**Remote-controlled toy robot: product brief**

**Who and why**
- Children from 3 years want a small companion that moves about, talks and can be posed. Parents want it tough and rechargeable.
- We sell it under our own label, and repair returned toys ourselves.

**The product**
- A figure with head, two arms and two legs, and a hand remote.
- It travels indoors on hard floors with dust and hair, and turns on the spot.
- It plays sounds, lights its eyes, has a few chest keys, and notices a touch on the head and a hand 80 mm before its chest.

**Targets**
- 100,000 a year.
- With arms hanging: at most 290 mm high, 270 wide and 125 deep.
- Robot and remote with cells: at most 720 g.
- At least 0.2 m/s, also up a 5° slope.
- One hour of play per charge; recharged within 3 hours.
- Posed by hand: head 40° each way, arms raised 70°, elbows bent 50°, wrists 80° each way. Arms stay put with 10 g in each hand.
- Remote: twelve commands including stop; at most 140 × 65 × 28 mm.

**Interfaces**
- USB Type-C lead, 5 V.
- Two AA cells (IEC R6) in the remote.

**Safety**
- EN 71-1, ASTM F963 and IEC 62115.
- A 67 N pull away from the body leaves the toy usable; 90 N takes nothing off.
- It survives drops from 850 mm.
- A jammed drive must not overheat anything.
- Cells are reached only with a tool, and covers keep their fasteners.

**Making and repair**
- One screwdriver opens everything that is repaired.
- We have moulding, press, printing and assembly halls and a toolroom. Suppliers cover electronics, metalwork, rubber, textiles, packaging and motors.

---

**What the brief asks in numbers**

I size the drive for a 0.6 kg robot, the 720 g limit less a 120 g remote. On 5° it needs 5.9 × sin 5° = 0.51 N, plus about 0.3 N of rolling drag. The pulls set the hips, ears and soles. Posing sets the friction: 10 g at a straight arm's 94 mm reach plus a 30 g arm at about 40 mm asks 9 + 12 = 21 N mm at the shoulder.

**How it moves, and the other main choices**

| Choice | Taken | Alternative | Why it loses |
|---|---|---|---|
| Travel | Driven wheel and idler hidden in each leg | Stepping feet | 0.2 m/s in 20 mm steps is ten steps a second, with the weight some 105 mm up |
| Reduction | Three spur stages, 48:1 | Two spur stages | 8 teeth would drive 55; at module 0.5 that gear's tip radius is 14.3 mm, and its axle is 15 mm up: 0.7 mm remains for case and sole |
| | | Worm | It can't be driven backward, so a child who pushes the toy strains its teeth |
| Holding a pose | Squeezed rubber ring | Tight plastic fit | With 0.05 mm of interference, a 0.05 mm error ends or doubles the grip; the ring is squeezed 0.33 mm |
| Hip | Tube with two supports | Seat in the pelvis wall only | 0.1 mm of play over a 1.6 mm wall leans the leg 3.6°; over 23 mm it is 0.25° |
| Robot's supply | Lithium pouch, 6 mm thick | Three AAA rechargeables | At 10.5 mm thick they leave 5.1 mm before the hip tubes; the plug's well needs 5.7 |

**Wheels, motor and tipping**

A 130-size motor turns at 7,000 rpm under load. Stages of 8:32, 10:40 and 12:36 give 146 rpm, and a 30 mm wheel then runs 0.23 m/s.

- Needed per wheel: 0.81 N / 2 × 15 mm = 6 mN m.
- Available: 0.83 mN m × 48 × 0.73 = 29 mN m.
- The tyre slips at about 20 mN m, which spares the gears; if the wheel is held, they take the stall's 119 mN m, about 31 MPa of acetal's 60.

The gears run in a closed case against hair. The axle turns in two acetal bushes there. The idlers are hard and crowned, so they slide sideways in a turn.

The wheelbase is 50 mm, with the driven wheel 16 mm behind the hip's axis. A start at full grip lifts the toes, so a skid under each heel touches after about 3°. The controller's program also ramps its starts over 0.5 s, which is 0.46 m/s². With the weight over the hip's axis and 105 mm up, the toes lift on a 5° slope from 9.81 × (16 / 105 − sin 5°) = 0.64 m/s².

**Keeping legs, ears and soles on**

Each leg has a 14 mm square tube with 2 mm walls. It lies in the pelvis wall and in a saddle further in. A sideways pull of 67 N at the foot, 55 mm below, gives 67 × 55 / 338 mm³ = 11 MPa in the tube. A boss through the tube's back wall takes a straight pull. The leg shell is weaker: I estimate 30 MPa under the hip and 40 at the toe, so ribs and a 3 mm pad spread the load. At 90 N that makes 40 and 54 MPa, and ABS yields near 45: the toe needs a thicker wall.

The sole's peg sockets are open below, so four tabs, 6 × 1.2 mm, lie over the shells' floors. At 90 N each takes 22.5 N on at most 1.4 mm of lever: 22 MPa. Pulled at one end, two carry it all at 44 MPa or more, so they must be thicker.

The ear fins are long levers. Each ear has two hooks behind a head wall thickened to 3.4 mm.

**Neck and arms that stay where they are put**

Flanged stubs are trapped between shell halves at the neck, shoulders and wrists. The upper arm turns on a screw tower inside the shoulder ball, and ends in two trunnions at the elbow. Nine rubber rings do the braking. They should hold 150 N mm at neck and shoulder swing, 110 at the lift and 35 at the elbow, where 9 is needed.

Of these joints only the neck carries wires, so it gets a stop lug at 45°. The shoulder swing carries none and turns all round; the arm clears the head once it is lifted 45°.

**Power, boards and wires**

The cell holds 600 mAh and play takes about 0.55 A: 1.1 hours. Charging at 0.3 A takes two hours plus its tail. Each motor has a resettable fuse that holds 0.35 A and trips by 0.75 A; a jammed motor draws about 0.9 A, but 0.73 A on a cell at 3 V, so a fuse that trips lower must be found.

The main board sits behind the chest with switch and USB socket in the back. The chest board carries keys and infrared sensors, and the eye board the lights and the lead to a copper foil under the crown. Motor leads run through the hip tubes. The chest lead hangs in a loop, so it can be plugged in with the front shell lying beside the rear.

**Pieces and how they are made**

At 30 s a shot, 100,000 pieces take about 830 machine hours, so one cavity per shell can keep up.

| Pieces | Material | Process | What it asks |
|---|---|---|---|
| Shells, trim, ears, arms, claws, soles, gear cases | ABS | Injection moulding | Mostly 1.6 mm walls (remote 2), draft, 3° where steel shuts on steel |
| Visor, diffuser, sensor windows | PC | Injection moulding | Flanges that trap them from behind |
| Gears, bushes, hubs, idlers | Acetal | Injection moulding | Gate marks off the faces on which gears and bushes run |
| Tyres | TPE | Injection moulding | Stretch over the hub |
| Remote keypad | Silicone | Pressed round carbon pills | Thin webs, air channels |
| Cell and speaker pads | Foam | Die cutting | Plain outlines |
| Touch foil; battery contacts | Copper; steel DC01, nickel plated | Stamping | Flat blanks, a dimple for plus |
| Battery springs | Spring steel, nickel plated | Coiling | Soldered to their contacts |
| Drive axles | Steel C10C | Headed and knurled wire | 2 mm straight pin |
| Four boards | FR4 | Machine placed | Few hand-soldered parts |

ABS suits the shells better than polystyrene, which cracks sooner in a drop. Round screw bosses and ring cradles on glossy front walls, the wall is thinned to 1.1 mm against sink marks.

Motors, cells, speaker, switch, socket, rings, pins and screws are bought. All screws are 2.3 mm tapping screws, bought with the same cross recess. The four in the battery doors have necks and stay in the doors.

**Building and opening it**

Legs, arms, head and chest are built separately. Speaker and main board go into the rear torso shell, then legs, arms and head are laid in its seats. The leads are plugged in and the front shell closes over them with six screws. The cell goes in last, from behind. Repair runs the other way; only trim, foil and pads are glued.

**Check against the brief**

| Target | Verdict |
|---|---|
| Size | Met: 256.5 of 290 high, about 240 of 270 wide, 110.5 of 125 deep |
| Mass | Met on paper: the pieces add up to about 640 g |
| Speed and slope | Met by calculation at 3.7 V: 0.23 m/s against 0.2; 5° takes 6 of the tyre's 20 mN m. To be tested on a nearly empty cell |
| Turning on the spot | Met: each side has its own motor; sliding the idlers takes about 1.9 N × 0.3 × 50 mm = 28 N mm, and the tyres give 170 |
| Play and charging | Expected 1.1 h and just over 2 h; to be tested. Steady driving at rated load, 0.8 A, lasts only 45 minutes; if the buyer counts that as play, it takes 800 mAh, a larger bay and, to recharge within 3 hours, 0.4 A |
| Poses | Met: head 45° (asked 40), lift 80° (70), elbow 60° (50), wrist 90° (80) |
| Holding 10 g | To be tested; fivefold margin at the lift, nearly fourfold at the elbow |
| Hand at 80 mm, touch on head, sounds, lit eyes, four chest keys | To be tested |
| Remote | Met: twelve keys; under 124 × 58 × 25 mm, of 140 × 65 × 28 |
| Pulls | Not shown at 90 N: toe, sole tabs and upper arm must be strengthened first. To be tested: at 67 N an ear's fin tip moves about 7 mm, and at 90 N the ear takes a set |
| Drops, jammed drive, dust and hair | To be tested, once the rib roots are rounded and a motor fuse that trips lower is found |
| Toy standards | Missed: the shoulder slots and elbow openings can crush a finger; all else in the standards is to be tested |
| USB Type-C lead, two AA cells | Met: the main board ties each CC pin to ground through 5.1 kΩ; a C-to-C lead gives no power without that |
| Tool-only cells, kept screws | Met: two screws a door, whose 2.3 mm threads can't drop out through its 1.9 mm holes |
| One screwdriver | Met: all screws are 2.3 mm and bought with the same recess |
| 100,000 a year | Not shown: 70 moulded pieces a toy take 58,000 machine hours in single cavities; machines and assembly hours have to be planned |

Weak spots, which I accept unless marked:
- Not accepted: an arm forced against its lift stop with 67 N sees about 40 MPa, and 54 at 90 N; it needs a deeper section or a stronger plastic.
- Not accepted: a raised arm leaves part of an 8 mm slot open in the ball, and the elbow has an opening 11.4 mm wide, at its front when straight and at its back when bent; all three take a 5 mm test rod but not a 12 mm one, and can crush a child's finger when the arm moves back. Before release all three must keep the 5 mm rod out in a finger-trap test, in every pose, with the arm no weaker and 70° of lift and 50° at the elbow left. What has to be worked out is covers that follow the arm: the band in the ball can't grow, as its tail ends 3° short of the ball's flat when the arm hangs, and in the forearm a screw tower stands 6 mm from the elbow's axis. The model doesn't have this change yet: it still has all three openings.
- Not accepted: some rib roots in the torso, outer legs and inner forearms are sharp, and must be rounded against cracks in a drop.
- The ear caps' gates must be cut flush, as only 0.1 mm separates cap and ear.
- The robot's infrared receiver looks through the white shell, so its range needs testing.
- Without encoders, moves are timed and drift.

design.py (build123d, millimetres) builds the pieces and their assembly, and ends with product, the parts list, where each made piece names the folder of its shop programs. Its other words: bodies: what moves as one, the first standing still; joins: how the copies of a body hold; joints: a tree, each at 0 in the pose drawn; holds_by: the pair that keeps a setting, or hand, or load; stops: copies that meet at the end of a range; couples: gears, screws, belts and cables; rolls: how it runs on the floor; cables: drawn only; order: each copy with the way it comes from, and how far; show: about six seconds of the product at work; along: threaded on before the wire is fixed; beside: lies by the product; limbs: a latch, tab or flap that bends as part of its piece; yearly: how many are made in a year; spec: the ratings, loads, sizes and flows of such a product; drives: what moves each axis; tools: tool points with their payload. Part 1 of 4:

FILE: design.py
"""Remote-control toy robot: it glides on a geared wheel in each leg; head and arms are posed by hand."""
import math
from bisect import bisect
from functools import cache
from itertools import accumulate

from build123d import *


# Every moulding is drawn with its pull along z. Head, torso, balls and upper arms: x to the robot's left, y up, z forward.
# Legs and forearms: x backward, y up, z outward on the left side. Heights on head, torso and legs count from the floor.
FRONT, REAR = OUTER, INNER = LEFT, RIGHT = SIDES = 1, -1

# Shells
WALL, REMOTE_WALL = 1.6, 2
SKIN_DRAFT, DRAFT, RIB_DRAFT = 1.5, 1, 0.6
LIP_HEIGHT, LIP_PLAY = 1.2, 0.1  # a lip and its rebate halve the wall
FIT = 0.15  # play round a trim piece
RIB, THIN_RIB = 1.3, 1
PIP_D = 1.6  # a pip carries a pin gate's mark, where nothing bears on it
CORNER, ROOT = 0.8, 0.5  # inside radii where two walls meet, and at the root of a rib or boss
SHUT_OFF = 3  # lean of a notch's edges in a seam, where the mould's halves shut on each other
RELIEF, MOAT = 0.7, 1.3  # round the root of a boss or cradle the wall is thinned to this share, over this width, so that the gloss doesn't sink
FAR = 48  # past the deepest shell

# Tapping screws 2.3 and their bosses
SCREW_D, SCREW_HEAD, LONG_SCREW, SHORT_SCREW = 2.3, 4.4, 8, 6
PILOT_D, CLEAR_D, BOSS_D, SLIM_BOSS_D, WELL_D, TOWER_D, TOWER_FLOOR = 1.8, 2.5, 5, 4.6, 4.8, 7.2, 2
BOARD_T, CHEST_BOARD_T = 1.2, 1.6
# A battery door's screw cuts its way through the door once, and then hangs in it by its neck (IEC 62115)
CAPTIVE_SCREW, CAPTIVE_NECK, CAPTIVE_HOLE, SCREW_PITCH = 12, (1.6, 6.8), 1.9, 1  # the neck's diameter and length

# Friction pivots: a flanged stub with a rubber ring on its end, trapped between two shells
# The rings run dry and hold 150 N mm at neck and swing, 110 at the lift and 35 at the elbow; arm and payload ask 21 at the shoulder and 9 at the elbow
CORD, THICK_CORD, RUN = 1.5, 2, 0.15
SQUEEZED, GROOVE = 0.78, 1.25  # depth and width of a ring's groove, in cords
BIG_PIVOT = (7, 9.5, 6, 4.2)  # radii of journal, flange, ring seat and bore
SMALL_PIVOT = (4.2, 6.2, 2, 0)
FLANGE_FROM, FLANGE_TO, RING_FROM, STUB_END = WALL + 0.3, 4.6, 6.3, 9.3  # from the outside of the bearing wall
RING_TO, RING_COLLAR = RING_FROM + GROOVE * CORD, 0.7
WRIST_LUG, WRIST_LUG_T = (3, 8.7), 2.2  # width and reach
NECK_LUG, NECK_LUG_Y, NECK_LUG_T = (14.5, 18.9), -3.9, 3.5  # radii of its stop faces; it bears 5 N m. The shoulders swing all round, and need no stop

# Hooks that are trapped behind a notch in a seam
HOOK_T, HOOK_ROOT, HOOK_TOE = 2.8, 3, 2.2


def centred(*rows):
    """Rows (y, half width, ...) of a body that is symmetric about x = 0."""
    return tuple((y, -half, half, *rest) for y, half, *rest in rows)


def both_sides(*points):
    return [(side * x, *rest) for side in (LEFT, RIGHT) for x, *rest in points]


# Head. Rows: height, half width, depth to the front and the rear, fullness of the front and the rear
HEAD = centred((172.5, 29, 19, 18, 3.1, 3.1), (175, 40, 28.5, 27, 3.2, 3.2), (182, 48, 33.5, 32.5, 3.4, 3.4), (193, 51.5, 34, 36, 3.6, 3.5),
               (209, 52.5, 33, 38, 3.6, 3.5), (225, 51.3, 31.5, 37, 3.5, 3.5), (237, 48.5, 29, 34, 3.3, 3.4), (245, 42.5, 24, 28.5, 3.1, 3.2),
               (251, 32, 16.5, 21, 2.8, 2.9), (254, 16, 8, 10, 2.5, 2.5))
NECK_Y, NECK_TURN = 167, 45
COLLAR = centred((NECK_Y + 0.3, 34.5, 21, 21, 3.2, 3.2), (181, 35, 21.5, 21.5, 3.2, 3.2))
VISOR_Y, VISOR_SUNK, VISOR_FLANGE, BEZEL = 211, 0.4, 2, 0.6
VISOR_OUTLINE = ((0, 237.3, 200), (39, 235, 13), (40.5, 211, 150), (38.3, 186, 12), (0, 185, 200))  # half: x, y, corner radius
VISOR_T, VISOR_BACK, MASK_T, MASK_Z = 1.8, 3.1, 1.2, 12
HEAD_SCREWS = both_sides((31, 179.5, MASK_Z), (27, 242, MASK_Z))  # x, y, depth at which the tower ends; they clamp the mask's lugs too
MASK_LUG = (7.4, 14, 5)
EYE_X, EYE_W, EYE_H, EYE_R, EYE_STROKE, EYE_GAP = 17, 16, 21.5, 4.5, 1.5, 4
DIFFUSER_Z, DIFFUSER_SIZE, EYE_BOARD_SIZE = 22, (56, 30), (60, 34)
EYE_SCREWS = [(0, VISOR_Y + 11), (0, VISOR_Y - 11)]
EYE_SOCKET, TOUCH_PAD = (-8, 201), (8, 223)
CROWN, CROWN_TOP, CROWN_DOME, CROWN_BACK = ((11.6, -18, 6), (12, 0, 200), (11.5, 23, 6)), 256.5, 52, 3
CROWN_GAP, CROWN_LEVEL, CROWN_BASE, CROWN_FLANGE, CROWN_CEILING, FOIL, FOIL_R = 0.3, 9, 243, (33, 18, 1.5), 254, (12, 14, 0.3), 2
EAR_X, EAR_Y, EAR_Z, EAR_R, EAR_TOP_R, EAR_H = 51, 209, -3.5, 20, 16.3, 6.3
EAR_FLOOR_T, EAR_WALL = 2.8, 3.4  # the ear's floor and the rear shell's wall behind it take a pull on the fin
EAR_CAP_R, EAR_FLOOR, EAR_HOOK_W, EAR_HOOK_Y, EAR_HOOK_Z = 14.8, 3.2, 10, 8, -EAR_WALL - 0.3
FIN_T, FIN_DIMPLE = 4.2, (18, 32.5, 4)
FIN = ((-7, 15, 0), (0.5, 34, 2), (15.5, 41.5, 4), (24, 37, 7), (23, 25, 6), (12, 23.5, 3), (8.5, 14.5, 0), (0, 16.5, 0))

# Torso
CHEST = centred((82, 39, 35, 26.5, 4, 4.4), (94, 44.5, 37.5, 29, 3.5, 3.6), (106, 51, 41.5, 33.5, 3, 3.3), (120, 54.5, 43.5, 38.5, 2.6, 3.2),
                (134, 56.5, 43, 40, 2.5, 3.2), (146, 56, 38.5, 37.5, 2.5, 3.2), (156, 54, 30, 32, 2.5, 3.1), (163, 51, 21, 24, 2.5, 3),
                (166.5, 47, 13, 15, 2.5, 3))
PLINTH = centred((152, 31.5, 24, 24, 2.6, 2.6), (NECK_Y, 30.5, 20.5, 20.5, 2.6, 2.6))
PELVIS_W, PELVIS_BOTTOM, PELVIS_TOP, PELVIS_R, PELVIS_DEPTH, PELVIS_EDGE = 67, 34.5, 96, 8, {FRONT: 30, REAR: 24}, 5
SCOOP = ((29.5, 42, 97, 5), (47, 88, 120, 26))  # under the chest: depth, width, top, corner radius
SHIELD, SHIELD_Z = ((20.5, 100.5, 6), (24.8, 85, 40), (17.5, 41, 8)), 32
# The breastplate stands proud between neck, shoulders and waist, and leaves a groove round the chest panel
BREASTPLATE = ((0, 157, 50), (16, 159.2, 40), (34, 168, 0), (45, 168, 0), (40, 153, 60), (37.5, 127.5, 1), (51, 138, 1), (51.3, 121, 8), (47.5, 103, 3), (39.5, 92, 20), (34, 82.8, 1))
BREASTPLATE_UP, PANEL_GROOVE = 0.4, 1.4
SIDE_PANEL, SIDE_PANEL_UP = ((27.5, 115.5, 2), (52, 141.5, 1), (52, 121, 3), (40, 106, 6), (33, 104, 2)), 1.1
SIDE_SLOT = ((43.5, 120, 1), (49.3, 126.5, 1), (50.3, 123, 1), (45, 116.6, 1))
TORSO_SCREWS = both_sides((33, 157, 10), (38, 108, 18), (25.5, 42.5, 15))
BELLY_Y, BELLY_SIZE, BELLY_R, BELLY_T = 80, (29, 37.5), 5, 2.2
BELLY_SCREWS, BELLY_BOSS = [(8, 93), (-8, 67)], 5
BOLT = ((-1.5, 91.2), (-7.5, 88.2), (-10, 84), (-7.5, 81.2), (-3, 81.6), (-5.8, 75.8), (0.3, 76.2), (-1.8, 67.5), (11.5, 81), (3.8, 80.6),
        (9.2, 88), (-3.7, 84), (-5.8, 85.2), (-4.5, 87.3), (-0.7, 89.4))
PANEL = ((10.5, 143.8, 6), (19.5, 150.5, 3.5), (31.8, 143.3, 4), (28, 124.3, 4), (15, 119.2, 40), (0, 118, 60))
PANEL_UP, PANEL_BACK, LUG_T = 0.6, 26, 1.4
PANEL_SCREWS, CHEST_BOARD_SIZE, CHEST_BOARD_Y = both_sides((35.5, 133)), (79, 27), 132.5
SENSORS, SENSOR_D, SENSOR_TOP = both_sides((10.3, 139), (20.5, 139)), 5.2, 41
INNER_KEY = ((1, 121.5), (5, 121.7), (7.2, 127.3), (4.8, 132), (1, 131.5))
OUTER_KEY = ((9.2, 130), (15.7, 134.5), (24.6, 131.4), (22.6, 126), (9.2, 122.4), (8.7, 125), (10.3, 127.5))
KEY_UP, KEY_GAP, KEY_STROKE = 1.4, 0.3, 0.45
KEY_ROOT_Y, KEY_FRAME_Z, KEY_FRAME_T, KEY_STEM_Z, KEY_SWITCHES = 135.5, 33, 1, 28.75, both_sides((3.6, 124.8), (14.8, 127.7))
# Each leg's square tube lies in the pelvis wall and in a saddle, and is screwed to a boss that stands through its back
HIP_Y, HIP_W, HIP_R, HIP_WALL, HIP_END, HIP_PAD_R, HIP_PAD_T, HIP_RIBS_Z, HIP_RIBS_FROM = 60, 14, 1, 2, 7, 14, 3, -18, 28
SADDLE_X, SADDLE_LENGTH, HIP_SCREWS = 10, 29, both_sides((18, HIP_Y - 1.5))
MAIN_BOARD_Y, MAIN_BOARD_SIZE, MAIN_BOARD_Z = 135.5, (56, 34), -29.2
MAIN_SCREWS = [(-23, 145.5), (23, 124)]
SOCKETS = {"left motor": (5.9, 122.5), "right motor": (-3.6, 122.5), "cell": (-14, 122.5), "speaker": (14, 122.5), "head": (-9, 149.4), "chest": (3, 149.4)}
CHEST_SOCKET, SHROUD_PEGS = (0, 134), both_sides((15.4, 139))
SWITCH_AT, SWITCH_BODY, SWITCH_KNOB, SWITCH_TRAVEL = (-10, 130), (11, 6, 6.5), (3, 3, 5), 3
USB_AT, USB_BODY = (10, 130), (8.9, 3.2, 10.5)  # upright USB Type-C socket
SPEAKER_Y, SPEAKER_Z, SPEAKER_D, SPEAKER_RIM, SPEAKER_MAGNET, SPEAKER_H = 100.5, -23.5, 29, 2.5, 14, 6
SPEAKER_PAD = (12, 8)
SPEAKER_SCREWS, SPEAKER_SLOTS = both_sides((20.5, SPEAKER_Y)), ((-8, 13), (-4, 20), (0, 22), (4, 20), (8, 13))
CELL, CELL_X, CELL_Y, PAD, PAD_R, PAD_GAP = (37.5, 30, 6), -1.25, 63, (28, 18, 2), 2, 1.4  # a 603035 pouch with its protection board, which lies toward +x
CELL_PLUG, CELL_PLUG_AT, CELL_PORT = (24, 7, 4), (1.5, CELL_Y + 8), (-16, CELL_Y + 8)
LEAD_POCKET = (7.2, 12, 1, (16.6, CELL_Y + 5))
DOOR_T, DOOR_SINK, DOOR_CUP = 1.4, 2.1, 6.9
NAIL_NOTCH = (6, 0.7)  # beside each long edge of a door; one of them clears its gate's mark
CELL_BAY, COVER_SIZE, COVER_SCREWS = (41, 31, 7.4), (44, 34), both_sides((25.6, CELL_Y))

# Arms
BALL_X, BALL_Y, BALL_R, BALL_FLAT, SHOULDER_TILT, SHOULDER_PAD_R = 66, 155.8, 21.5, 14, 20, 16.5
SHOULDER_LIFT, ELBOW_FLEX, WRIST_TURN = 80, 60, 90  # ranges
PAST_HEAD = 45  # the lift at which a swinging arm clears the head
POSE = {LEFT: (-21, 1, 39), RIGHT: (-13, 2, 30)}  # swing, lift and elbow
SLOT_TOP, BAND_R, BAND_TAIL = 41, 20.2, 33
FLAT_WALL = 2.2  # the ball's flat carries its stub
LINK_W, LINK_T, LINK_R, LINK_LENGTH, LINK_PIN_R, LINK_FLARE = 11, 7.6, 2, 42, 4.5, (3, 9)  # the flare's width and length
LINK_HUB_R, LINK_SLOT = 8, (2.4, 4.4)
TRUNNION_R, TRUNNION_ENDS, SOCKET_D, RING_LEAD = 2.5, (11.7, -9.2), 11.2, (0.55, 1)  # the rings enter their bores over a cone of this width and length
# Rows: height over the elbow, front, back, depth outward and inward, fullness outside and inside
FOREARM = ((-58, -22, 18, 20, 17, 2.7, 3), (-48, -22, 18, 23, 17, 2.7, 3), (-33, -21.5, 18, 27.8, 16, 2.7, 3), (-17, -20, 16.5, 28.3, 15, 2.7, 3),
           (-2, -16.5, 12, 25, 12.5, 2.7, 3), (8, -10.5, 8.5, 21, 9, 2.7, 3), (14.5, -4.5, 5, 17, 4.5, 2.7, 3))
CUFF_Y, CUFF_SLOPES = -34.5, (0.22, 0.53)  # the cuff falls toward the back and the outside
CUFF_HOLE_R = 12.4  # its inner half is closed round the claw
OVAL_AT, OVAL_SIZE, OVAL_UP = (-2, -20), (25, 42), 1
FOREARM_SCREWS, OVAL_PEGS = [(3, -9.5, 16), (9, -19, 13)], [(-6, -9), (-2, -33)]
WRIST_X, WRIST_Y = -6, -24
WRIST_FRAME = 28  # its ribs reach into the wall
# Claw, below the wrist's bearing. Rows: height, inside, outside, half depths, fullness
PALM = centred((-15, 8, 4.5, 4.5, 2.6, 2.6), (-13.5, 10.3, 6.3, 6.3, 2.6, 2.6), (-9, 11.3, 7.2, 7.2, 2.6, 2.6), (-3, 10.5, 6.6, 6.6, 2.6, 2.6), (-0.5, 8, 5, 5, 2.6, 2.6))
FINGER = ((-28, 5.6, 9, 2.6, 2.6, 2.2, 2.2), (-26.8, 4, 10.8, 5, 5, 2.4, 2.4), (-23.3, 3.2, 12.2, 6.8, 6.8, 2.6, 2.6), (-19.5, 3.4, 12.4, 6.8, 6.8, 2.6, 2.6),
          (-17.8, 3.6, 12.3, 6.6, 6.6, 2.6, 2.6), (-16.8, 4.1, 11.8, 5.9, 5.9, 2.6, 2.6))
KNUCKLE = ((-18, 4.4, 11.5, 5.4, 5.4, 2.6, 2.6), (-14.5, 3.8, 11.3, 5.4, 5.4, 2.6, 2.6), (-10, 2.8, 9.4, 4.6, 4.6, 2.6, 2.6))
FINGER_GROOVE, FINGER_GROOVE_FROM = 0.8, (8.5, -18.2)

# Legs. Rows: height, toe, heel, depth outward and inward, fullness outside and inside
LEG_X, LEG_BOTTOM = 61, 5
LEG = ((LEG_BOTTOM, -55, 37, 18, 22, 3, 5.5), (9, -58.5, 41.5, 22.5, 23.5, 2.8, 5.5), (16, -60.5, 46.5, 28, 24.5, 2.7, 5.5), (28, -61.5, 49, 31, 25, 2.6, 5.3),
       (43, -56.5, 47, 31.5, 25, 2.5, 5), (58, -46.5, 39, 28.7, 24.3, 2.4, 4.6), (71, -34.5, 28.5, 23.5, 22, 2.3, 4.1), (80, -22, 18, 17, 18, 2.2, 3.5),
       (85, -12, 9.5, 10.5, 12.5, 2.2, 3), (87, -6, 3.5, 5, 6.5, 2.2, 2.6))
RING_AT, RING_RADII, RING_BEAD, RING_UP = (-3, 43.5), (12, 17), (21.5, 24), 1.3
RING_PEGS, RING_PIP = [(RING_AT[0] + way * 14.5, RING_AT[1]) for way in (1, -1)], (27.5, 30)  # the front peg ends in a pip, inside the leg
TOE_CREASE, LEG_PANEL, LEG_PANEL_UP = (-41, 46, 27, 1.4), (-1, 17.5, 62, 19, 6), 1.4
LEG_SCREWS = [(-48, 25, 11), (-17.5, 65, 13), (15, 71, 8), (35, 36, 12)]
LEG_TOWERS = [LEG_SCREWS[0], LEG_SCREWS[-1]]  # these stand free, on rounded roots; a rib braces the other two
SOLE_AT, SOLE_SIZE, SOLE_R, SOLE_BOTTOM, SOLE_TOP, SOLE_T = (-8.5, -2.5), (85, 33), 13, 2, 8.3, 1.5
SKID_X, SKID_SIZE, SKID_BOTTOM = 30.3, (3, 6), 0.8  # under the heel: it catches the robot after 3 degrees
SOLE_PEGS, SOLE_PEG_ENDS, SOLE_PEG_Y, SOLE_PEG_D = {INNER: (-37, 1), OUTER: (-22, 4)}, {INNER: -22, OUTER: 16}, 6.3, 4
SOLE_TABS, SOLE_TAB_W, SOLE_TAB_REACH, SOLE_TAB_T = (-29.5, 14.5), 6, 1.8, 1.2  # they lie over the shells' floors, and keep the sole from dropping out

# Drive: 130 motor, 8:32, 10:40 and 12:36 teeth = 48:1, 146 rpm and 0.23 m/s at the 30 mm wheel
MODULE, BACKLASH, TIP_CUT = 0.5, 0.08, 0.15  # the pinions' tips are cut back by so many modules; the contact ratios stay over 1.1 with all play taken up
STAGES = ((8, 32, 0.4), (10, 40, 0.35), (12, 36, 0.3))  # pinion, wheel, profile shift
SECOND_Y, FIRST_Y, MOTOR_Y = accumulate(MODULE * (a + b) / 2 for a, b, _ in STAGES[::-1])  # gear axes over the axle
SHAFT_D, PRESS_BORE, PIN_SEAT, GEAR_BORE, IDLER_SEAT, RUN_BORE, AXLE_ROOM, LEAD_IN = 2, 1.96, 2.03, 2.1, 2.1, 2.15, 3, 0.4
BUSH_D, BUSH_LENGTH, BUSH_SEAT, BUSH_BOSS, BUSH_FLAT = 4.85, 3, 5, 7.4, 1.9
WHEEL_X, WHEEL_R, WHEEL_W, HUB_R, IDLER_X, IDLER_R = 16, 15, 8, 12.5, -34, 12
TYRE_STRETCH, HUB_RIBS, HUB_WEB, SPOKES, SPOKE_T = 0.4, 12, 1.5, 5, 0.9
CASE_Z, CASE_LEAN, CASE_T, CASE_WALL, CASE_DEPTH = -2.3, 20, 1.4, 1.2, 11.9
CASE_EDGE, BOSS_BLEND = 1.8, 1.2
CASE_SCREWS, CASE_MOUNTS = [*both_sides((12.5, 21.5)), (0, 43)], both_sides((15.6, 35))
MOTOR_D, MOTOR_FLATS, MOTOR_LENGTH, MOTOR_CAP, MOTOR_NOSE, MOTOR_SHAFT, SHAFT_LENGTH, CRADLE_H = 20.1, 15.1, 25, 2.3, 6.15, 9.4, 38, 12  # FA-130
MOTOR_EDGE = 0.8  # the radius of its drawn can
GEAR_W, GEAR_WEB, GEAR_STEP, GEAR_TOP, GEAR_PIP_X = 2.8, 1.4, 3.5, -1.3, 3.9
PIN_LENGTH, AXLE_LENGTH, AXLE_CHAMFER, IDLER_AXLE = 14, 30, 0.3, 30

# Remote: x along it, y toward the emitter, z up from its seam
REMOTE = ((22, 23.5, 6), (29, 29.5, 6), (50, 29, 16), (62, 10, 30), (60, -14, 22), (46, -28.5, 14), (28, -28, 6), (23, -23.5, 4))
REMOTE_AT, REMOTE_TURN = (-155, -25), 140
REMOTE_DEPTH, REMOTE_EDGE = {FRONT: 11, REAR: 12.6}, 3.2
REMOTE_PANEL = ((0, 9.8, 80), (26, 12.3, 40), (41.5, 22.3, 2), (54.5, 12.5, 4), (55.5, -6, 4), (45, -17.5, 2), (30, -11.3, 20), (14, -17.8, 40))
REMOTE_KEYS = (((45, 15), (52, 10.5), (53, -4.5), (48, -10), (44.3, 1.5)), ((20.5, 9.7), (29.5, 12.3), (39, 18), (41.3, 9), (40, 2.7), (22, 1.7)),
               ((24.2, -1.3), (39.5, -0.5), (44.7, -13.8), (35, -10.5), (27, -10.2)), ((1.3, 7.7), (16, 9), (17.7, 1.2), (1.3, 0.2)),
               ((8, -2.6), (18.5, -1.8), (22, -11), (12.7, -14.8)))
REMOTE_MIDDLE_KEY = ((5, -2.7), (9.7, -15.3))
STOP_KEY_AT, STOP_KEY_D, PILOT_LAMP_AT = (0, 16.4), 7.6, (0, -19.9)
REMOTE_SCREWS = both_sides((31.5, 22.5, 2), (33, -21, 2))
AA_D, AA_LENGTH, AA_PITCH, AA_BAY = 14.3, 50.3, 15, (56, 30.4)  # IEC R6 cells
REMOTE_BOARD_Z, REMOTE_BOARD_T, KEYPAD_T, CONTACT_T = 4.6, 1, 1, 0.3
REMOTE_DOOR_SIZE, REMOTE_DOOR_SCREWS = (59, 33.4), both_sides((33.5, 0))
REMOTE_BOARD = ((29.3, 20.8), (30, 17), (36, 17), (41, 22), (49, 22), (56.5, 12), (56.5, -8), (46, -18), (30, -18), (29.3, -21.3))
REMOTE_POSTS, EMITTER_Y, EMITTER_STOP_Z = both_sides((47, 9), (47, -9)), 20.4, 1.5
CONTACT_W, CONTACT_FOOT, CONTACT_ARM, CONTACT_CORNER, DIMPLE = 9, -10.5, (0.2, 3.2), 0.3, (3, 0.7)
TAB_Y, TAB_W, TAB_SHOULDERS, TAB_PROUD, TAB_SLOT = 18, 2, 4.4, 1.5, (0.6, 2.8)  # the solder tabs stand beside the keypad, in plated slots
SPRING_WIRE, SPRING_D, SPRING_COILS, SPRING_FREE = 0.45, 4.5, 4, 7.5  # 3.1 N on the shortest cell, 5.2 on the longest
KEY_WEB = (0.35, 0.9)  # thickness and width: 1.6 N a key
VENT_W, VENT_DEPTH, KEY_VENTS = 1.5, 0.3, ((5, 116), (-6, 96), (STOP_KEY_AT[1], 12))  # air channels under the keypad: place and length
PILL_D, PILL_T = 3.5, 0.5


# ---------------------------------------------------------------- sculpted bodies

def tan(degrees):
    return math.tan(math.radians(degrees))


def polar(radius, degrees):
    return radius * math.cos(math.radians(degrees)), radius * math.sin(math.radians(degrees))


def even(rows, count):
    """Rows at even steps, on curves that pass through the given ones and never overshoot them."""
    steps = [math.hypot(b[0] - a[0], max(abs(v - u) for u, v in zip(a[1:5], b[1:5]))) for a, b in zip(rows, rows[1:])]
    rates = [[(v - u) / h for u, v in zip(a, b)] for a, b, h in zip(rows, rows[1:], steps)]
    slopes = [rates[0], *([2 * p * q / (p + q) if p * q > 0 else 0 for p, q in zip(a, b)] for a, b in zip(rates, rates[1:])), rates[-1]]
    out = []
    for i in range(count):
        s, k = i * sum(steps) / (count - 1), 0
        while k < len(steps) - 1 and s > steps[k]:
            s, k = s - steps[k], k + 1
        t, h = s / steps[k], steps[k]
        out.append(tuple((1 + 2 * t) * (1 - t) ** 2 * a + t * (1 - t) ** 2 * h * p + t * t * (3 - 2 * t) * b + t * t * (t - 1) * h * q
                         for a, b, p, q in zip(rows[k], rows[k + 1], slopes[k], slopes[k + 1])))
    return out


@cache
def laid(rows, wall):
    """The rows of the surface that lies one wall inside the given one (outside, if negative): a ball of that radius is rolled along it."""
    if wall:
        fine, way = even(rows, 600 if abs(wall) > 0.3 else 4000), math.copysign(1, wall)
        low, high = rows[0][0], rows[-1][0]
        inset, rows = max(wall, 0), []
        for row in even(fine, 60):
            y = low + inset + (row[0] - low) * (high - low - 2 * inset) / (high - low)
            near = [(r, math.sqrt(max(wall ** 2 - (r[0] - y) ** 2, 0))) for r in fine if abs(r[0] - y) <= abs(wall) + 1e-6]
            x0, x1, ahead, behind = (sign * way * min(way * sign * r[i] - depth for r, depth in near) for i, sign in ((1, -1), (2, 1), (3, 1), (4, 1)))
            rows.append((y, x0, x1, ahead, behind, *row[5:]))
    return even(rows, min(max(round((rows[-1][0] - rows[0][0]) / 3), 8), 26))


def arch(y, x0, x1, base, crown, power, slope, lean):
    """Half a section at height y, from x1 over its crown to x0. power: 2 an ellipse, 6 nearly square; slope is its draft; lean tilts it, for the draft of the end faces."""
    x, half, high = (x0 + x1) / 2, (x1 - x0) / 2, crown - base
    inward = min(slope * abs(high), 0.6 * half)
    turns = [k * math.pi / 400 for k in range(401)]
    rise = [abs(math.sin(t)) ** (2 / power) if 0 < k < 400 else 0 for k, t in enumerate(turns)]
    fine = [(x + (half - inward * r) * math.copysign(abs(math.cos(t)) ** (2 / power), math.cos(t)), y + lean * (base + high * r), base + high * r) for t, r in zip(turns, rise)]
    run = [0, *accumulate(map(math.dist, fine, fine[1:]))]
    spots = [(bisect(run, s := run[-1] * k / 14) - 1, s) for k in range(1, 14)]
    between = [[a + (b - a) * ((s - run[i]) / (run[i + 1] - run[i])) for a, b in zip(fine[i], fine[i + 1])] for i, s in spots]
    points = [Vector(*point) for point in (fine[0], *between, fine[-1])]
    ways = [Vector(-inward, way * lean * high, way * high).normalized() * (run[-1] / 14) for way in (1, -1)]
    return Edge.make_spline(points, ways, parameters=list(range(15)), scale=False)


def reach(wall):
    """How far a half body runs past the seam: the outside by the lip's height, what lies inside it a little further."""
    return LIP_HEIGHT + 0.4 * max(wall, 0)


@cache
def body(rows, side, wall=0):
    """A smooth solid along y through rows (y, x0, x1, depth to +z, depth to -z, fullness of both): the half on that side, or with side 0 the whole."""
    rows, wires = laid(rows, wall), []
    for k, (y, x0, x1, ahead, behind, power_ahead, power_behind) in enumerate(rows):
        a, b = rows[max(k - 1, 0)], rows[min(k + 1, len(rows) - 1)]
        slope = tan(SKIN_DRAFT) * min(math.hypot(1, max(abs(b[1] - a[1]), abs(b[2] - a[2])) / (b[0] - a[0])), 4)
        lean = side * tan(DRAFT) * (1 - 2 * (y - rows[0][0]) / (rows[-1][0] - rows[0][0]))
        arches = {way: arch(y, x0, x1, -side * reach(wall), way * depth, power, slope, lean) for way, depth, power in ((1, ahead, power_ahead), (-1, behind, power_behind))}
        wires.append(Wire([arches[side], Edge.make_line(arches[side] @ 1, arches[side] @ 0)] if side else list(arches.values())))
    return Solid.make_loft(wires)


def rim(rows, inset):
    """The body's outline on its seam, drawn in by inset."""
    left, right = ([(row[i], row[0], 0) for row in laid(rows, inset)] for i in (1, 2))
    steps = list(range(len(left)))
    return Face(Wire([Edge.make_line(left[0], right[0]), Edge.make_spline(right, parameters=steps), Edge.make_line(right[-1], left[-1]), Edge.make_spline(left[::-1], parameters=steps)]))


# ---------------------------------------------------------------- moulding features

def outline(points, radius=0, grow=0):
    """A face through corners (x, y) or (x, y, radius), grown all round."""
    corners = [(Vector(p[0], p[1]), p[2] if len(p) > 2 else radius) for p in points]
    if sum(a.cross(b).Z for (a, _), (b, _) in zip(corners, corners[1:] + corners[:1])) < 0:
        corners.reverse()
    bends = []
    for (a, _), (b, r), (c, _) in zip(corners[-1:] + corners[:-1], corners, corners[1:] + corners[:1]):
        come, go = (b - a).normalized(), (c - b).normalized()
        turn = math.atan2(come.cross(go).Z, come.dot(go))
        out = Vector((come + go).Y, -(come + go).X).normalized()
        if r:
            r = max(min(r, 0.49 * min((b - a).length, (c - b).length) / abs(math.tan(turn / 2))) + math.copysign(1, turn) * grow, 0.2)
        b, leg = b + out * (grow / math.cos(turn / 2)), r * abs(math.tan(turn / 2))
        bends.append((b - come * leg, b - out * math.copysign(r / math.cos(turn / 2) - r, turn), b + go * leg))
    edges = []
    for bend, following in zip(bends, bends[1:] + bends[:1]):
        if (bend[0] - bend[2]).length > 1e-6:
            edges.append(Edge.make_three_point_arc(*bend))
        edges.append(Edge.make_line(bend[2], following[0]))
    return Face(Wire(edges))


def mirrored(half):
    """The corners of a symmetric outline, from those on its +x side."""
    return [*half, *((-x, *rest) for x, *rest in half[::-1] if x)]


def flipped(points):
    return [(-x, *rest) for x, *rest in points]


def oblong(width, height, radius=0, at=(0, 0), grow=0):
    """A rectangle with round corners, as a face."""
    x, y, r = width / 2 + grow, height / 2 + grow, radius and max(radius + grow, 0.2)
    face = Face.make_rect(2 * x, 2 * y)
    return (face.fillet_2d(r, face.vertices()) if r else face).moved(Pos(*at))


def disc(radius, at=(0, 0)):
    return Face(Wire.make_circle(radius)).moved(Pos(*at))


def prism(face, z0, z1, draft=0):
    """The face, raised from z0 to z1; it narrows on the way by the draft."""
    if not draft:
        return Solid.extrude(face.moved(Pos(0, 0, z0)), (0, 0, z1 - z0))
    solid = Solid.extrude_taper((Face.make_rect(600, 600) & face).face(), (0, 0, abs(z1 - z0)), draft)
    return (solid if z1 > z0 else solid.mirror(Plane.XY)).moved(Pos(0, 0, z0))


class Prism(BasePartObject):
    """One or several faces, raised from z0 to z1 with draft."""

    def __init__(self, faces, z0, z1, draft=0, mode=Mode.ADD):
        solids = [prism(face, z0, z1, draft) for face in (faces if isinstance(faces, list) else faces.faces())]
        super().__init__(Part(Compound(solids).wrapped), mode=mode)


class Post(BasePartObject):
    """A round boss or hole, d across at z0; it widens toward z1 by the draft."""

    def __init__(self, d, z0, z1, draft=RIB_DRAFT, mode=Mode.ADD):
        base, height = Plane((0, 0, z0), x_dir=(0.6, 0.8, 0), z_dir=(0, 0, z1 - z0)), abs(z1 - z0)
        solid = Solid.make_cone(d / 2, d / 2 + height * tan(draft), height, base) if draft else Solid.make_cylinder(d / 2, height, base)
        super().__init__(solid, mode=mode)


class Rib(BasePartObject):
    """A blade or pocket, width by thickness at z0; it thickens toward z1 by the draft."""

    def __init__(self, width, thickness, z0, z1, draft=RIB_DRAFT, mode=Mode.ADD):
        super().__init__(prism(oblong(width, thickness, grow=abs(z1 - z0) * tan(draft)), z1, z0, draft), mode=mode)


def turned(profile, axis=Axis.Z, degrees=360):
    """A solid of revolution from the corners of its section: (r, z) about z, (r, y) about y."""
    points = [(r, 0, h) if axis == Axis.Z else (r, h, 0) for r, h in profile]
    return Solid.revolve(Face(Wire.make_polygon(points)), degrees, axis)


def lead_in(d, mouth, way, width=LEAD_IN, length=0):
    """The chamfer of a bore of that diameter, which runs that way from its mouth."""
    end = mouth + way * (length or width) * 1.25
    return turned([(0, mouth), (d / 2 + width, mouth), (d / 2 - width / 4, end), (0, end)])


def slab(z0, z1):
    return prism(oblong(600, 600), z0, z1)


def level(part, z):
    """The part's flat faces at that height."""
    return part.faces().filter_by(Plane.XY).filter_by_position(Axis.Z, z - 0.01, z + 0.01)


def layer(rows, side, faces, outside, inside):
    """The part of a body's skin between two depths that lies within the faces."""
    with BuildPart() as patch:
        Prism(faces, side * 3, side * FAR)
        add(body(rows, side, outside), mode=Mode.INTERSECT)
        add(body(rows, side, inside), mode=Mode.SUBTRACT)
    return patch.part


def boss_moats(places):
    return [disc(BOSS_D / 2 + MOAT, at[:2]) for at in places]


def moats(skin, side, faces):
    """The room that thins a shell's wall within the faces."""
    with BuildPart() as room:
        Prism(faces, side * 3, side * FAR)
        add(skin(side, RELIEF * WALL), mode=Mode.INTERSECT)
    return room.part


def rooted(room, *fittings):
    """The room inside a shell, less the ribs and towers that stand in it on rounded roots."""
    with BuildPart() as left:
        add(room)
        for fitting in fittings:
            add(fitting, mode=Mode.SUBTRACT)
            fillet(left.edges(Select.NEW), ROOT)
    return left.part


def post_roots(part, posts):
    """The edges on which round posts (x, y, diameter) stand on a curved wall."""
    rims = [edge for edge in part.edges().filter_by(GeomType.BSPLINE) if edge.is_closed]
    return [edge for edge in rims for x, y, d in posts if 0 < math.dist(tuple(edge @ 0)[:2], (x, y)) - d / 2 < ROOT]


def half_shell(skin, seam, side, fittings, wall=WALL, roots=(), room=None, rebate=LIP_HEIGHT + 0.2):
    """A hollow half with its bosses and ribs, which end inside the wall; this is thinned round the given roots. The rear or inner half carries a lip, the other its rebate.
    room: its inside, where ribs already stand in it."""
    with BuildPart() as beyond:
        add(slab(side * 0.1, side * (FAR + 10)))
        add(skin(side, wall / 2), mode=Mode.SUBTRACT)
    with BuildPart() as trimmed:
        add(fittings)
        add(beyond.part, mode=Mode.SUBTRACT)
    with BuildPart() as joint:
        add(slab(-side * 5, 0))
        if side == REAR:
            Prism(seam(wall / 2 + LIP_PLAY), -1, 6, mode=Mode.SUBTRACT)
        else:
            Prism(seam(wall / 2) - seam(wall + 0.3), -1, rebate)
    with BuildPart() as shell:
        add(skin(side, 0))
        add(room or skin(side, wall), mode=Mode.SUBTRACT)
        if roots:
            add(moats(skin, side, roots), mode=Mode.SUBTRACT)
        add(trimmed.part)
        add(joint.part, mode=Mode.SUBTRACT)
    return shell.part


def screw_posts(screws, side, standing=()):
    """Bosses in the front or outer half; in the other, the towers that reach across to them. Of those already standing in the shell, only what lies past the seam."""
    with BuildPart() as posts:
        for x, y, meet in screws:
            with Locations((x, y)):
                Post(SLIM_BOSS_D if side == FRONT else TOWER_D, meet, 0 if (x, y, meet) in standing else side * FAR)
                if side == FRONT:
                    Post(PILOT_D, meet, FAR, -RIB_DRAFT, mode=Mode.SUBTRACT)
    return posts.part


def bosses(points, z, side):
    """Screw bosses that stand on a shell's wall and end at z."""
    with BuildPart() as posts:
        with Locations(*points):
            Post(BOSS_D, z, side * FAR)
            Post(PILOT_D, z, side * FAR, -RIB_DRAFT, mode=Mode.SUBTRACT)
    return posts.part


def screw_wells(screws):
    """The wells and clearance holes in the towers."""
    with BuildPart() as holes:
        for x, y, meet in screws:
            with Locations((x, y)):
                Post(WELL_D, meet - TOWER_FLOOR, -FAR)
                Post(CLEAR_D, meet + 1, meet - TOWER_FLOOR - 1, draft=0)
    return holes.part


def stub(pivot, side):
    """The turning part of a friction pivot, along -y, with the groove of its ring: the half on that side, or with side 0 the whole."""
    journal, flange, seat, _ = pivot
    collar = seat + RING_COLLAR
    return turned([(0, 1), (journal, 1), (journal, -FLANGE_FROM + 0.1), (flange, -FLANGE_FROM), (flange, -FLANGE_TO), (journal, -FLANGE_TO - 0.1), (journal, -RING_FROM), (seat, -RING_FROM),
                   (seat, -RING_TO), (collar, -RING_TO), (collar, -STUB_END + 0.5), (collar - 0.5, -STUB_END), (0, -STUB_END)], Axis.Y, -180 * side or 360)


def stub_room(pivot):
    """The bearing, flange room and ring seat that two shells close round a stub."""
    journal, flange, seat, _ = pivot
    ring = seat + SQUEEZED * CORD
    return turned([(0, 0.6), (journal + RUN, 0.6), (journal + RUN, -WALL), (flange + 0.3, -WALL), (flange + 0.3, -FLANGE_TO - 0.4), (ring, -FLANGE_TO - 0.4),
                   (ring, -STUB_END - 0.5), (0, -STUB_END - 0.5)], Axis.Y)


STUB_TIP = Pos(0, -STUB_END) * Rot(0, 0, 180)


def sloped_end(place, side):
    """What is cut off a notch's plug, so that it ends on a slope just outside the wall; the place's y points outward."""
    return Solid.make_box(30, 4, 24).moved(place * Pos(0, 0.5) * Rot(side * SHUT_OFF, 0, 0) * Pos(-15, 0, -12))


def lip_gap(width):
    """The lip stops short of a seat in the seam."""
    return prism(oblong(width, 8), 0, LIP_HEIGHT)


def cradle_outline(pivot, grow=0):
    return oblong(2 * pivot[2] + 9, RIB, at=(0, -(RING_FROM + RING_TO) / 2), grow=grow)


def cradle(pivot, side):
    """The rib that squeezes a stub's ring."""
    return prism(cradle_outline(pivot, FAR * tan(RIB_DRAFT)), side * FAR, side * 0.2, RIB_DRAFT)


def toes(width, half_span, heel):
    """The two toes of a spigot, which turn outward at z = heel and catch behind a wall."""
    with BuildPart() as pair:
        Prism([oblong(width, HOOK_TOE + 1, at=(0, way * (half_span + HOOK_TOE / 2 - 0.5))) for way in (1, -1)], heel - HOOK_T, heel)
    return pair.part


def toe_windows(width, half_span, heel, top):
    """The windows through which the mould's core forms the toes."""
    with BuildPart() as pair:
        with Locations(*[(0, way * (half_span + HOOK_TOE / 2 + 0.2)) for way in (1, -1)]):
            Rib(width + 2, HOOK_TOE + 0.6, heel, top, SHUT_OFF)
    return pair.part


def reflected(part, plane=Plane.XY):
    """The same piece for the robot's other side."""
    with BuildPart() as other:
        add(part)
        mirror(about=plane, mode=Mode.REPLACE)
    return other.part


def plate(face, z, thickness, holes=(), d=CLEAR_D):
    """A flat piece with its screw holes."""
    with BuildPart() as flat:
        Prism(face, z, z + thickness)
        if holes:
            Prism([disc(d / 2, at) for at in holes], z, z + thickness, mode=Mode.SUBTRACT)
    return flat.part


# ---------------------------------------------------------------- skins

EARS = [Pos(way * EAR_X, EAR_Y) * Rot(0, 0, -way * 90) for way in SIDES]  # their seats


@cache
def head_skin(side, wall):
    with BuildPart() as skin:
        add(body(COLLAR, side, wall))
        if wall == WALL:
            fillet(skin.faces().sort_by(Axis.Y)[0].edges().sort_by(SortBy.LENGTH)[-1], CORNER)  # inside the collar's floor
        add(body(HEAD, side, wall))
        if not wall:
            fillet(skin.edges(Select.NEW).sort_by(SortBy.LENGTH)[-1], CORNER)  # under the chin, where the collar takes the head's knocks
        behind = EAR_WALL if (side, wall) == (REAR, WALL) else wall
        with Locations(*[place * Pos(0, -0.05 - behind) * Rot(side * RIB_DRAFT, 0, 0) for place in EARS]):
            Box(60, 20, 100, align=(Align.CENTER, Align.MIN, Align.CENTER), mode=Mode.SUBTRACT)  # flat seats for the ears
    return skin.part


def head_seam(inset):
    return (rim(HEAD, inset) + rim(COLLAR, inset)) & oblong(2 * (EAR_X - 0.05 - inset), 600)


def shoulder(way):
    """The place of a shoulder's bearing face in the torso; the stub enters along its -y."""
    return Pos(way * BALL_X, BALL_Y) * Rot(0, 0, way * (SHOULDER_TILT - 90)) * Pos(0, -BALL_FLAT - 0.3)


def panel_outline(grow=0):
    return outline(mirrored(PANEL), grow=grow)


def pelvis_outline(inset):
    return oblong(PELVIS_W, PELVIS_TOP - PELVIS_BOTTOM, PELVIS_R, (0, (PELVIS_TOP + PELVIS_BOTTOM) / 2), -inset)


@cache
def torso_skin(side, wall):
    with BuildPart() as pelvis:
        Prism(pelvis_outline(wall), -side * reach(wall), side * (PELVIS_DEPTH[side] - wall), DRAFT)
        fillet(pelvis.faces().sort_by(Axis.Z)[-1 if side == FRONT else 0].edges(), PELVIS_EDGE - wall)
    with BuildPart() as skin:
        add(body(CHEST, side, wall))
        add(body(PLINTH, side, wall))
        if side == FRONT and not wall:
            add(layer(CHEST, FRONT, [outline(mirrored(BREASTPLATE)) - panel_outline(PANEL_GROOVE)], -BREASTPLATE_UP, WALL / 2))
            add(layer(CHEST, FRONT, [outline(way(SIDE_PANEL)) - outline(way(SIDE_SLOT)) for way in (list, flipped)], -SIDE_PANEL_UP, WALL / 2))
        for way in (LEFT, RIGHT):
            with Locations(shoulder(way)):
                add(turned([(0, 2), (SHOULDER_PAD_R - wall, 2), (SHOULDER_PAD_R - wall, -9), (0, -9)], Axis.Y, -180 * side).moved(Pos(0, 0, -side * reach(wall))))
            with Locations(shoulder(way) * Pos(0, -wall) * Rot(side * DRAFT, 0, 0)):
                Box(60, 20, 100, align=(Align.CENTER, Align.MIN, Align.CENTER), mode=Mode.SUBTRACT)
        if side == FRONT:
            sections = [oblong(width, 80, radius, (0, top - 40, z - wall), wall / 2).outer_wire() for z, width, top, radius in SCOOP]
            add(Solid.make_loft(sections, ruled=True), mode=Mode.SUBTRACT)
            Prism(outline(mirrored(SHIELD), grow=-wall), SHIELD_Z - wall - 6, SHIELD_Z - wall, DRAFT)
        add(pelvis.part)
    return skin.part


def torso_seam(inset):
    with BuildSketch() as seam:
        add([rim(CHEST, inset), rim(PLINTH, inset), pelvis_outline(inset)])
        for way in (LEFT, RIGHT):
            add(oblong(2 * (SHOULDER_PAD_R - inset), 11, at=(0, -3.5)).moved(shoulder(way)))
            add(oblong(60, 20, at=(0, 10 - inset)).moved(shoulder(way)), mode=Mode.SUBTRACT)
    return seam.sketch


HIP_FACE = PELVIS_W / 2 + 0.1 - LEG_X  # the hip's pad, in the left leg


def ring_outline(radii, grow=0):
    return disc(radii[1] + grow, RING_AT) - disc(radii[0] - grow, RING_AT)


@cache
def leg_skin(side, wall):
    with BuildPart() as skin:
        add(body(LEG, side, wall))
        if side == INNER:
            with Locations((0, HIP_Y)):
                Post(2 * (HIP_PAD_R - wall), HIP_FACE + wall, -14, draft=5)
        if side == INNER and not wall:
            fillet(skin.edges(Select.NEW), CORNER)  # round the hip's pad
            x, y, length, height, radius = LEG_PANEL
            add(layer(LEG, INNER, [oblong(length, height, radius, (x, y))], -LEG_PANEL_UP, WALL / 2))
        if side == OUTER and not wall:
            x, y, length, height = TOE_CREASE
            add(layer(LEG, OUTER, [ring_outline((RING_RADII[1] + FIT, RING_BEAD[0] - 1.2)), disc(RING_RADII[0] - FIT, RING_AT)], -RING_UP, WALL / 2))
            add(layer(LEG, OUTER, [ring_outline(RING_BEAD), oblong(length - 2, height, 0.6, (x, y))], -RING_UP / 2, WALL / 2))
    return skin.part


def leg_seam(inset):
    return rim(LEG, inset)


def oval(grow=0):
    return Face(Wire([Edge.make_ellipse(OVAL_SIZE[0] / 2 + grow, OVAL_SIZE[1] / 2 + grow)])).moved(Pos(*OVAL_AT))


def forearm_skin(side, wall):
    return body(FOREARM, side, wall)


def forearm_seam(inset):
    return rim(FOREARM, inset)


def below_cuff(inset=0):
    plane = Plane((0, CUFF_Y, 0), z_dir=(-CUFF_SLOPES[0], -1, -CUFF_SLOPES[1]))
    return prism(oblong(200, 200), -inset, 60).moved(plane.location)


@cache
def remote_skin(side, wall):
    with BuildPart() as skin:
        Prism(remote_seam(wall), -side * reach(wall), side * (REMOTE_DEPTH[side] - wall), DRAFT)
        fillet(skin.faces().sort_by(Axis.Z)[-1 if side == FRONT else 0].edges(), REMOTE_EDGE - wall)
    return skin.part


def remote_seam(inset):
    return outline(mirrored(REMOTE), grow=-inset)


# ---------------------------------------------------------------- head

UPRIGHT = Rot(-90, 0, 0)  # a piece that is pulled upward, in a link whose y is up
NECK = Pos(0, NECK_Y)


def crown_outline(grow=0):
    return outline(mirrored(CROWN), grow=grow)


def visor_outline(grow=0):
    return outline(mirrored(VISOR_OUTLINE), grow=grow)


def crown_notch():
    """Where the head's top is level, the edges of the crown pad's opening lean"""
    half = CROWN[1][0] + CROWN_GAP + 0.25
    leaning = outline(mirrored([(half - abs(z) * tan(SHUT_OFF), z) for z in (-CROWN_LEVEL, 0, CROWN_LEVEL)]))
    return prism((crown_outline(CROWN_GAP) + leaning).face(), CROWN_BASE, CROWN_TOP).moved(UPRIGHT)

def crown_plug(side):
    """The steel in the crown's notch: it follows the skin, and ends on a slope where that is level."""
    with BuildPart() as plug:
        add(crown_notch())
        add(slab(-CROWN_LEVEL, CROWN_LEVEL), mode=Mode.INTERSECT)
        add(sloped_end(Pos(0, HEAD[-1][0] - 0.15), side), mode=Mode.SUBTRACT)
        add(crown_notch() & body(HEAD, side, 0.05))
    return plug.part


def head_notches(side):
    """Where the ears' hooks and the neck's cables pass through the seam."""
    with BuildPart() as notches:
        with Locations(*both_sides((EAR_X - EAR_WALL / 2, EAR_Y))):
            Rib(6, 2 * EAR_HOOK_Y + 0.1, EAR_Z + side * (EAR_HOOK_W / 2 + 0.1), -side * 2, SHUT_OFF)
        add(turned([(0, 4), (BIG_PIVOT[3], 4), (BIG_PIVOT[3], -STUB_END - 1), (0, -STUB_END - 1)], Axis.Y).moved(NECK))
        add([sloped_end(place, side) for place in (*EARS, NECK * STUB_TIP)], mode=Mode.SUBTRACT)
    return notches.part


NECK_FLANK = [(BIG_PIVOT[1] + 0.2, -0.1), *(polar(radius, NECK_TURN) for radius in NECK_LUG)]


def neck_lug():
    """A sector whose flanks reach the seam at the ends of the neck's turn."""
    with BuildPart() as sector:
        with Locations((0, NECK_LUG_Y)):
            Rib(2 * NECK_LUG[1], NECK_LUG_T, NECK_LUG[1], 0)
        add(prism(outline(mirrored([*NECK_FLANK, polar(NECK_LUG[1], NECK_TURN + 15)])), 0, STUB_END).moved(Rot(90, 0, 0)), mode=Mode.INTERSECT)
    return sector.part


def head_half(side):
    width, length, thickness = CROWN_FLANGE
    towers = [screw for screw in HEAD_SCREWS if side == REAR and screw[1] > VISOR_Y]
    posts = screw_posts([(x, y, meet + LUG_T * (side == FRONT)) for x, y, meet in HEAD_SCREWS], side, towers)
    with BuildPart() as ribs:
        # two ribs stiffen the collar over the neck's stub
        with Locations(*both_sides((BIG_PIVOT[3] + 1.3, NECK_Y + 5.5))):
            Rib(RIB, 8, side * 0.2, side * FAR)
        # slotted ribs take the crown pad's flange
        with Locations(*both_sides((width / 2 - 1.5, CROWN_BASE + 5))):
            Rib(RIB, 15, side * 1.6, side * FAR)
        with Locations((0, CROWN_BASE + thickness / 2)):
            Rib(width + 2, thickness + 0.1, side * (length / 2 + FIT), 0, mode=Mode.SUBTRACT)
    room = rooted(head_skin(side, WALL), ribs.part, *(screw_posts([screw], side) for screw in towers))
    with BuildPart() as shell:
        add(half_shell(head_skin, head_seam, side, posts, roots=boss_moats(HEAD_SCREWS) * (side == FRONT), room=room, rebate=LIP_HEIGHT + LIP_PLAY))
        with Locations(NECK):
            add(stub(BIG_PIVOT, side))
            if side == FRONT:
                add(neck_lug())
        add([crown_notch(), head_notches(side)], mode=Mode.SUBTRACT)
        if side == FRONT:
            Prism(visor_outline(FIT), 15, FAR, mode=Mode.SUBTRACT)
            face = shell.faces().sort_by_distance((0, VISOR_Y, FAR))[0]
            fillet(face.inner_wires()[0].edges(), BEZEL)
        else:
            add(screw_wells(HEAD_SCREWS), mode=Mode.SUBTRACT)
    return shell.part


def make_head_front():
    return head_half(FRONT)


def make_head_rear():
    return head_half(REAR)


def make_visor():
    with BuildPart() as flange:
        Prism(visor_outline(VISOR_FLANGE), MASK_Z, FAR)
        add(body(HEAD, FRONT, WALL + 0.1), mode=Mode.INTERSECT)
    with BuildPart() as hollow:
        Prism(visor_outline(-VISOR_T), MASK_Z, FAR, DRAFT)
        add(body(HEAD, FRONT, VISOR_SUNK + VISOR_T), mode=Mode.INTERSECT)
    with BuildPart() as visor:
        Prism(visor_outline(), MASK_Z + 1, FAR)
        add(body(HEAD, FRONT, VISOR_SUNK), mode=Mode.INTERSECT)
        add(flange.part)
        add(body(HEAD, FRONT, VISOR_BACK), mode=Mode.SUBTRACT)
        add(hollow.part, mode=Mode.SUBTRACT)
    return visor.part


def brackets(grow=0):
    """The four strokes of the two eyes."""
    with BuildSketch() as eyes:
        for at in both_sides((EYE_X, VISOR_Y)):
            add(oblong(EYE_W + 2 * grow, EYE_H + 2 * grow, EYE_R + grow, at))
            add(oblong(EYE_W, EYE_H, EYE_R, at, -EYE_STROKE - grow), mode=Mode.SUBTRACT)
            add(oblong(EYE_GAP - 2 * grow, 2 * EYE_H, at=at), mode=Mode.SUBTRACT)
    return eyes.sketch


def mask_box(inset):
    with BuildPart() as box:
        Prism(visor_outline(VISOR_FLANGE - inset), MASK_Z - inset, FAR, DRAFT)
        add(body(HEAD, FRONT, VISOR_BACK + 0.1 + inset), mode=Mode.INTERSECT)
        fillet(box.faces().sort_by(Axis.Z)[-1].edges(), CORNER + MASK_T - inset)
    return box.part


def make_eye_mask():
    """A black box behind the visor: it holds the visor in, and lets light out only at the eyes."""
    with BuildPart() as room:
        add(mask_box(MASK_T))
        add(bosses(EYE_SCREWS, MASK_Z + BOARD_T, FRONT), mode=Mode.SUBTRACT)
        with Locations(*[Pos(x + way * (BOSS_D / 2 + 0.9), y) for x, y in EYE_SCREWS for way in SIDES]):
            Rib(2.6, RIB, DIFFUSER_Z + BOARD_T, FAR, mode=Mode.SUBTRACT)  # the diffuser lies on these
    width, length, height = MASK_LUG
    with BuildPart() as mask:
        # four lugs with cheeks lie between the head's bosses and the towers of its rear shell
        for x, y, _ in HEAD_SCREWS:
            lug = (width, length, width / 2 - 0.1, (x, y + math.copysign((length - width) / 2, VISOR_Y - y)))
            Prism(oblong(*lug), MASK_Z, MASK_Z + height, RIB_DRAFT)
            Prism(oblong(*lug, -MASK_T), MASK_Z + height, MASK_Z + LUG_T, RIB_DRAFT, mode=Mode.SUBTRACT)
            Prism(disc(CLEAR_D / 2, (x, y)), MASK_Z, MASK_Z + LUG_T, mode=Mode.SUBTRACT)
        add(mask_box(0))
        add(room.part, mode=Mode.SUBTRACT)
        Prism(brackets(0.12), DIFFUSER_Z, FAR, mode=Mode.SUBTRACT)
    return mask.part


def make_diffuser():
    """A milky plate over the LEDs; its ribs stand in the mask's slots."""
    with BuildPart() as diffuser:
        Prism(brackets(), DIFFUSER_Z + BOARD_T, DIFFUSER_Z + 10, RIB_DRAFT)
        add(body(HEAD, FRONT, VISOR_BACK + 0.2), mode=Mode.INTERSECT)
        add(plate(oblong(*DIFFUSER_SIZE, 3, (0, VISOR_Y)), DIFFUSER_Z, BOARD_T, EYE_SCREWS, BOSS_D + 0.5))
        with Locations((0, VISOR_Y)), GridLocations(DIFFUSER_SIZE[0] - 5, DIFFUSER_SIZE[1] - 5, 2, 2):
            Post(2, MASK_Z + BOARD_T, DIFFUSER_Z)
        roots = [wire for z in (DIFFUSER_Z, DIFFUSER_Z + BOARD_T) for wire in level(diffuser, z)[0].inner_wires() if abs(wire.center().X) > BOSS_D]
        fillet([edge for wire in roots for edge in wire.edges()], ROOT)
    return diffuser.part


def make_eye_board():
    return plate(oblong(*EYE_BOARD_SIZE, 3), 0, BOARD_T, [(x, y - VISOR_Y) for x, y in EYE_SCREWS])


def crown_room(inset):
    with BuildPart() as room:
        Prism(crown_outline(-inset), CROWN_BASE - inset, CROWN_TOP + 1, DRAFT)
        with Locations((0, CROWN_BACK, CROWN_TOP - CROWN_DOME)):
            Sphere(CROWN_DOME - inset, rotation=(0, 90, 90), mode=Mode.INTERSECT)
    return room.part


def make_crown_pad():
    width, length, thickness = CROWN_FLANGE
    with BuildPart() as room:
        add(crown_room(1.6))
        fillet(room.faces().filter_by(GeomType.SPHERE).edges(), CORNER)
        add(slab(CROWN_CEILING, CROWN_TOP), mode=Mode.SUBTRACT)  # a flat for the touch foil
    with BuildPart() as pad:
        add(crown_room(0))
        fillet(pad.faces().filter_by(GeomType.SPHERE).edges(), 1)
        Prism(oblong(width, length, 1), CROWN_BASE, CROWN_BASE + thickness)
        add(room.part, mode=Mode.SUBTRACT)
    return pad.part


def make_touch_foil():
    return plate(oblong(*FOIL[:2], FOIL_R), 0, FOIL[2])


EAR_BOSS_Z = -0.3  # where the cap's boss seats


def ear_windows():
    return toe_windows(EAR_HOOK_W - 1, EAR_HOOK_Y, EAR_HOOK_Z, EAR_FLOOR + 0.5)


@cache
def make_left_ear():
    floor = EAR_FLOOR - EAR_FLOOR_T
    with BuildPart() as ear:
        with BuildSketch(Plane.XZ) as profile:
            with BuildLine():
                SagittaArc((EAR_R, 0), (EAR_TOP_R, EAR_H), -0.7)
                Polyline((EAR_TOP_R, EAR_H), (EAR_CAP_R + FIT, EAR_H), (EAR_CAP_R + 0.1, EAR_FLOOR), (BOSS_D / 2 + 0.15, EAR_FLOOR), (BOSS_D / 2 + 0.1, EAR_BOSS_Z),
                         (CLEAR_D / 2, EAR_BOSS_Z), (CLEAR_D / 2, EAR_BOSS_Z - LUG_T), (3.8, EAR_BOSS_Z - LUG_T), (3.9, floor), (EAR_TOP_R - 0.5, floor), (EAR_R - 2, 0), (EAR_R, 0))
            make_face()
            fillet([profile.vertices().sort_by_distance((r, floor))[0] for r in (3.9, EAR_TOP_R - 0.5)], CORNER)
            fillet(profile.vertices().sort_by_distance((EAR_CAP_R, EAR_FLOOR))[0], ROOT)
        revolve(axis=Axis.Z)
        Prism(outline(FIN) - disc(EAR_R - 1.7), 0, FIN_T, DRAFT)
        with Locations(FIN_DIMPLE[:2]):
            Post(2 * FIN_DIMPLE[2] - 1, FIN_T - 0.7, FIN_T + 0.1, draft=35, mode=Mode.SUBTRACT)
        # two hooks hold it in the head's seam
        Prism([oblong(EAR_HOOK_W, HOOK_ROOT, at=(0, way * (EAR_HOOK_Y - HOOK_ROOT / 2))) for way in (1, -1)], floor, EAR_HOOK_Z - HOOK_T, RIB_DRAFT)
        add(toes(EAR_HOOK_W - 1, EAR_HOOK_Y, EAR_HOOK_Z))
        add(ear_windows(), mode=Mode.SUBTRACT)
    return ear.part


def make_right_ear():
    return reflected(make_left_ear(), Plane.YZ)


def make_ear_cap():
    top, r = EAR_H + 1, EAR_CAP_R
    with BuildPart() as cap:
        add(turned([(0, top - 0.3), (r - 5, top - 0.4), (r - 3.2, top - 0.9), (r - 2.4, top), (r - 0.7, top), (r - 0.1, top - 0.6), (r, EAR_FLOOR + ROOT), (r - ROOT, EAR_FLOOR), (r - 1.4, EAR_FLOOR),
                    (r - 1.5, top - 2.2), (BOSS_D / 2, top - 2), (BOSS_D / 2 - 0.05, EAR_BOSS_Z), (0, EAR_BOSS_Z)]))
        Post(PILOT_D, EAR_BOSS_Z, top - 1.4, -RIB_DRAFT, mode=Mode.SUBTRACT)
    return cap.part


# ---------------------------------------------------------------- torso

TORSO_PIVOTS = NECK, shoulder(LEFT), shoulder(RIGHT)
HIPS = tuple(Pos(way * PELVIS_W / 2, HIP_Y) * Rot(0, 0, -way * 90) for way in SIDES)


def hip_notch(side):
    """Its leaning flanks hold a hip's tube at the round corners, and its mouth is chamfered for the radius at the tube's root. The tube enters along -y."""
    sections = []
    for y, grow in ((-2 * WALL, 0), (-0.8 * ROOT, 0), (-0.3 * ROOT, ROOT / 2), (1, ROOT / 2)):
        flank = [(HIP_W / 2 + grow + (drop - HIP_R) * tan(SHUT_OFF), y, side * (HIP_W / 2 + grow - drop)) for drop in (0, 10)]
        sections.append(Wire.make_polygon(mirrored(flank)))
    return Solid.make_loft(sections, ruled=True)


def torso_notches(side):
    """The seats of neck, shoulders and hips in the seam; outside the wall they end on a slope."""
    with BuildPart() as notches:
        with Locations(*TORSO_PIVOTS):
            add(stub_room(BIG_PIVOT))
        with Locations(*HIPS):
            add(hip_notch(side))
        add([sloped_end(place, side) for place in TORSO_PIVOTS + HIPS], mode=Mode.SUBTRACT)
    return notches.part


def torso_fittings(side):
    with BuildPart() as fittings:
        add(screw_posts(TORSO_SCREWS, side))
        with Locations(*TORSO_PIVOTS):
            add(cradle(BIG_PIVOT, side))
    return fittings.part


def cradle_moats():
    return [cradle_outline(BIG_PIVOT, MOAT + 0.2).moved(place) for place in TORSO_PIVOTS]


def hip_width(x):
    """The width of a hip's tube, that far from the robot's middle."""
    return HIP_W - 2 * (LEG_X + HIP_FACE - x) * tan(RIB_DRAFT)
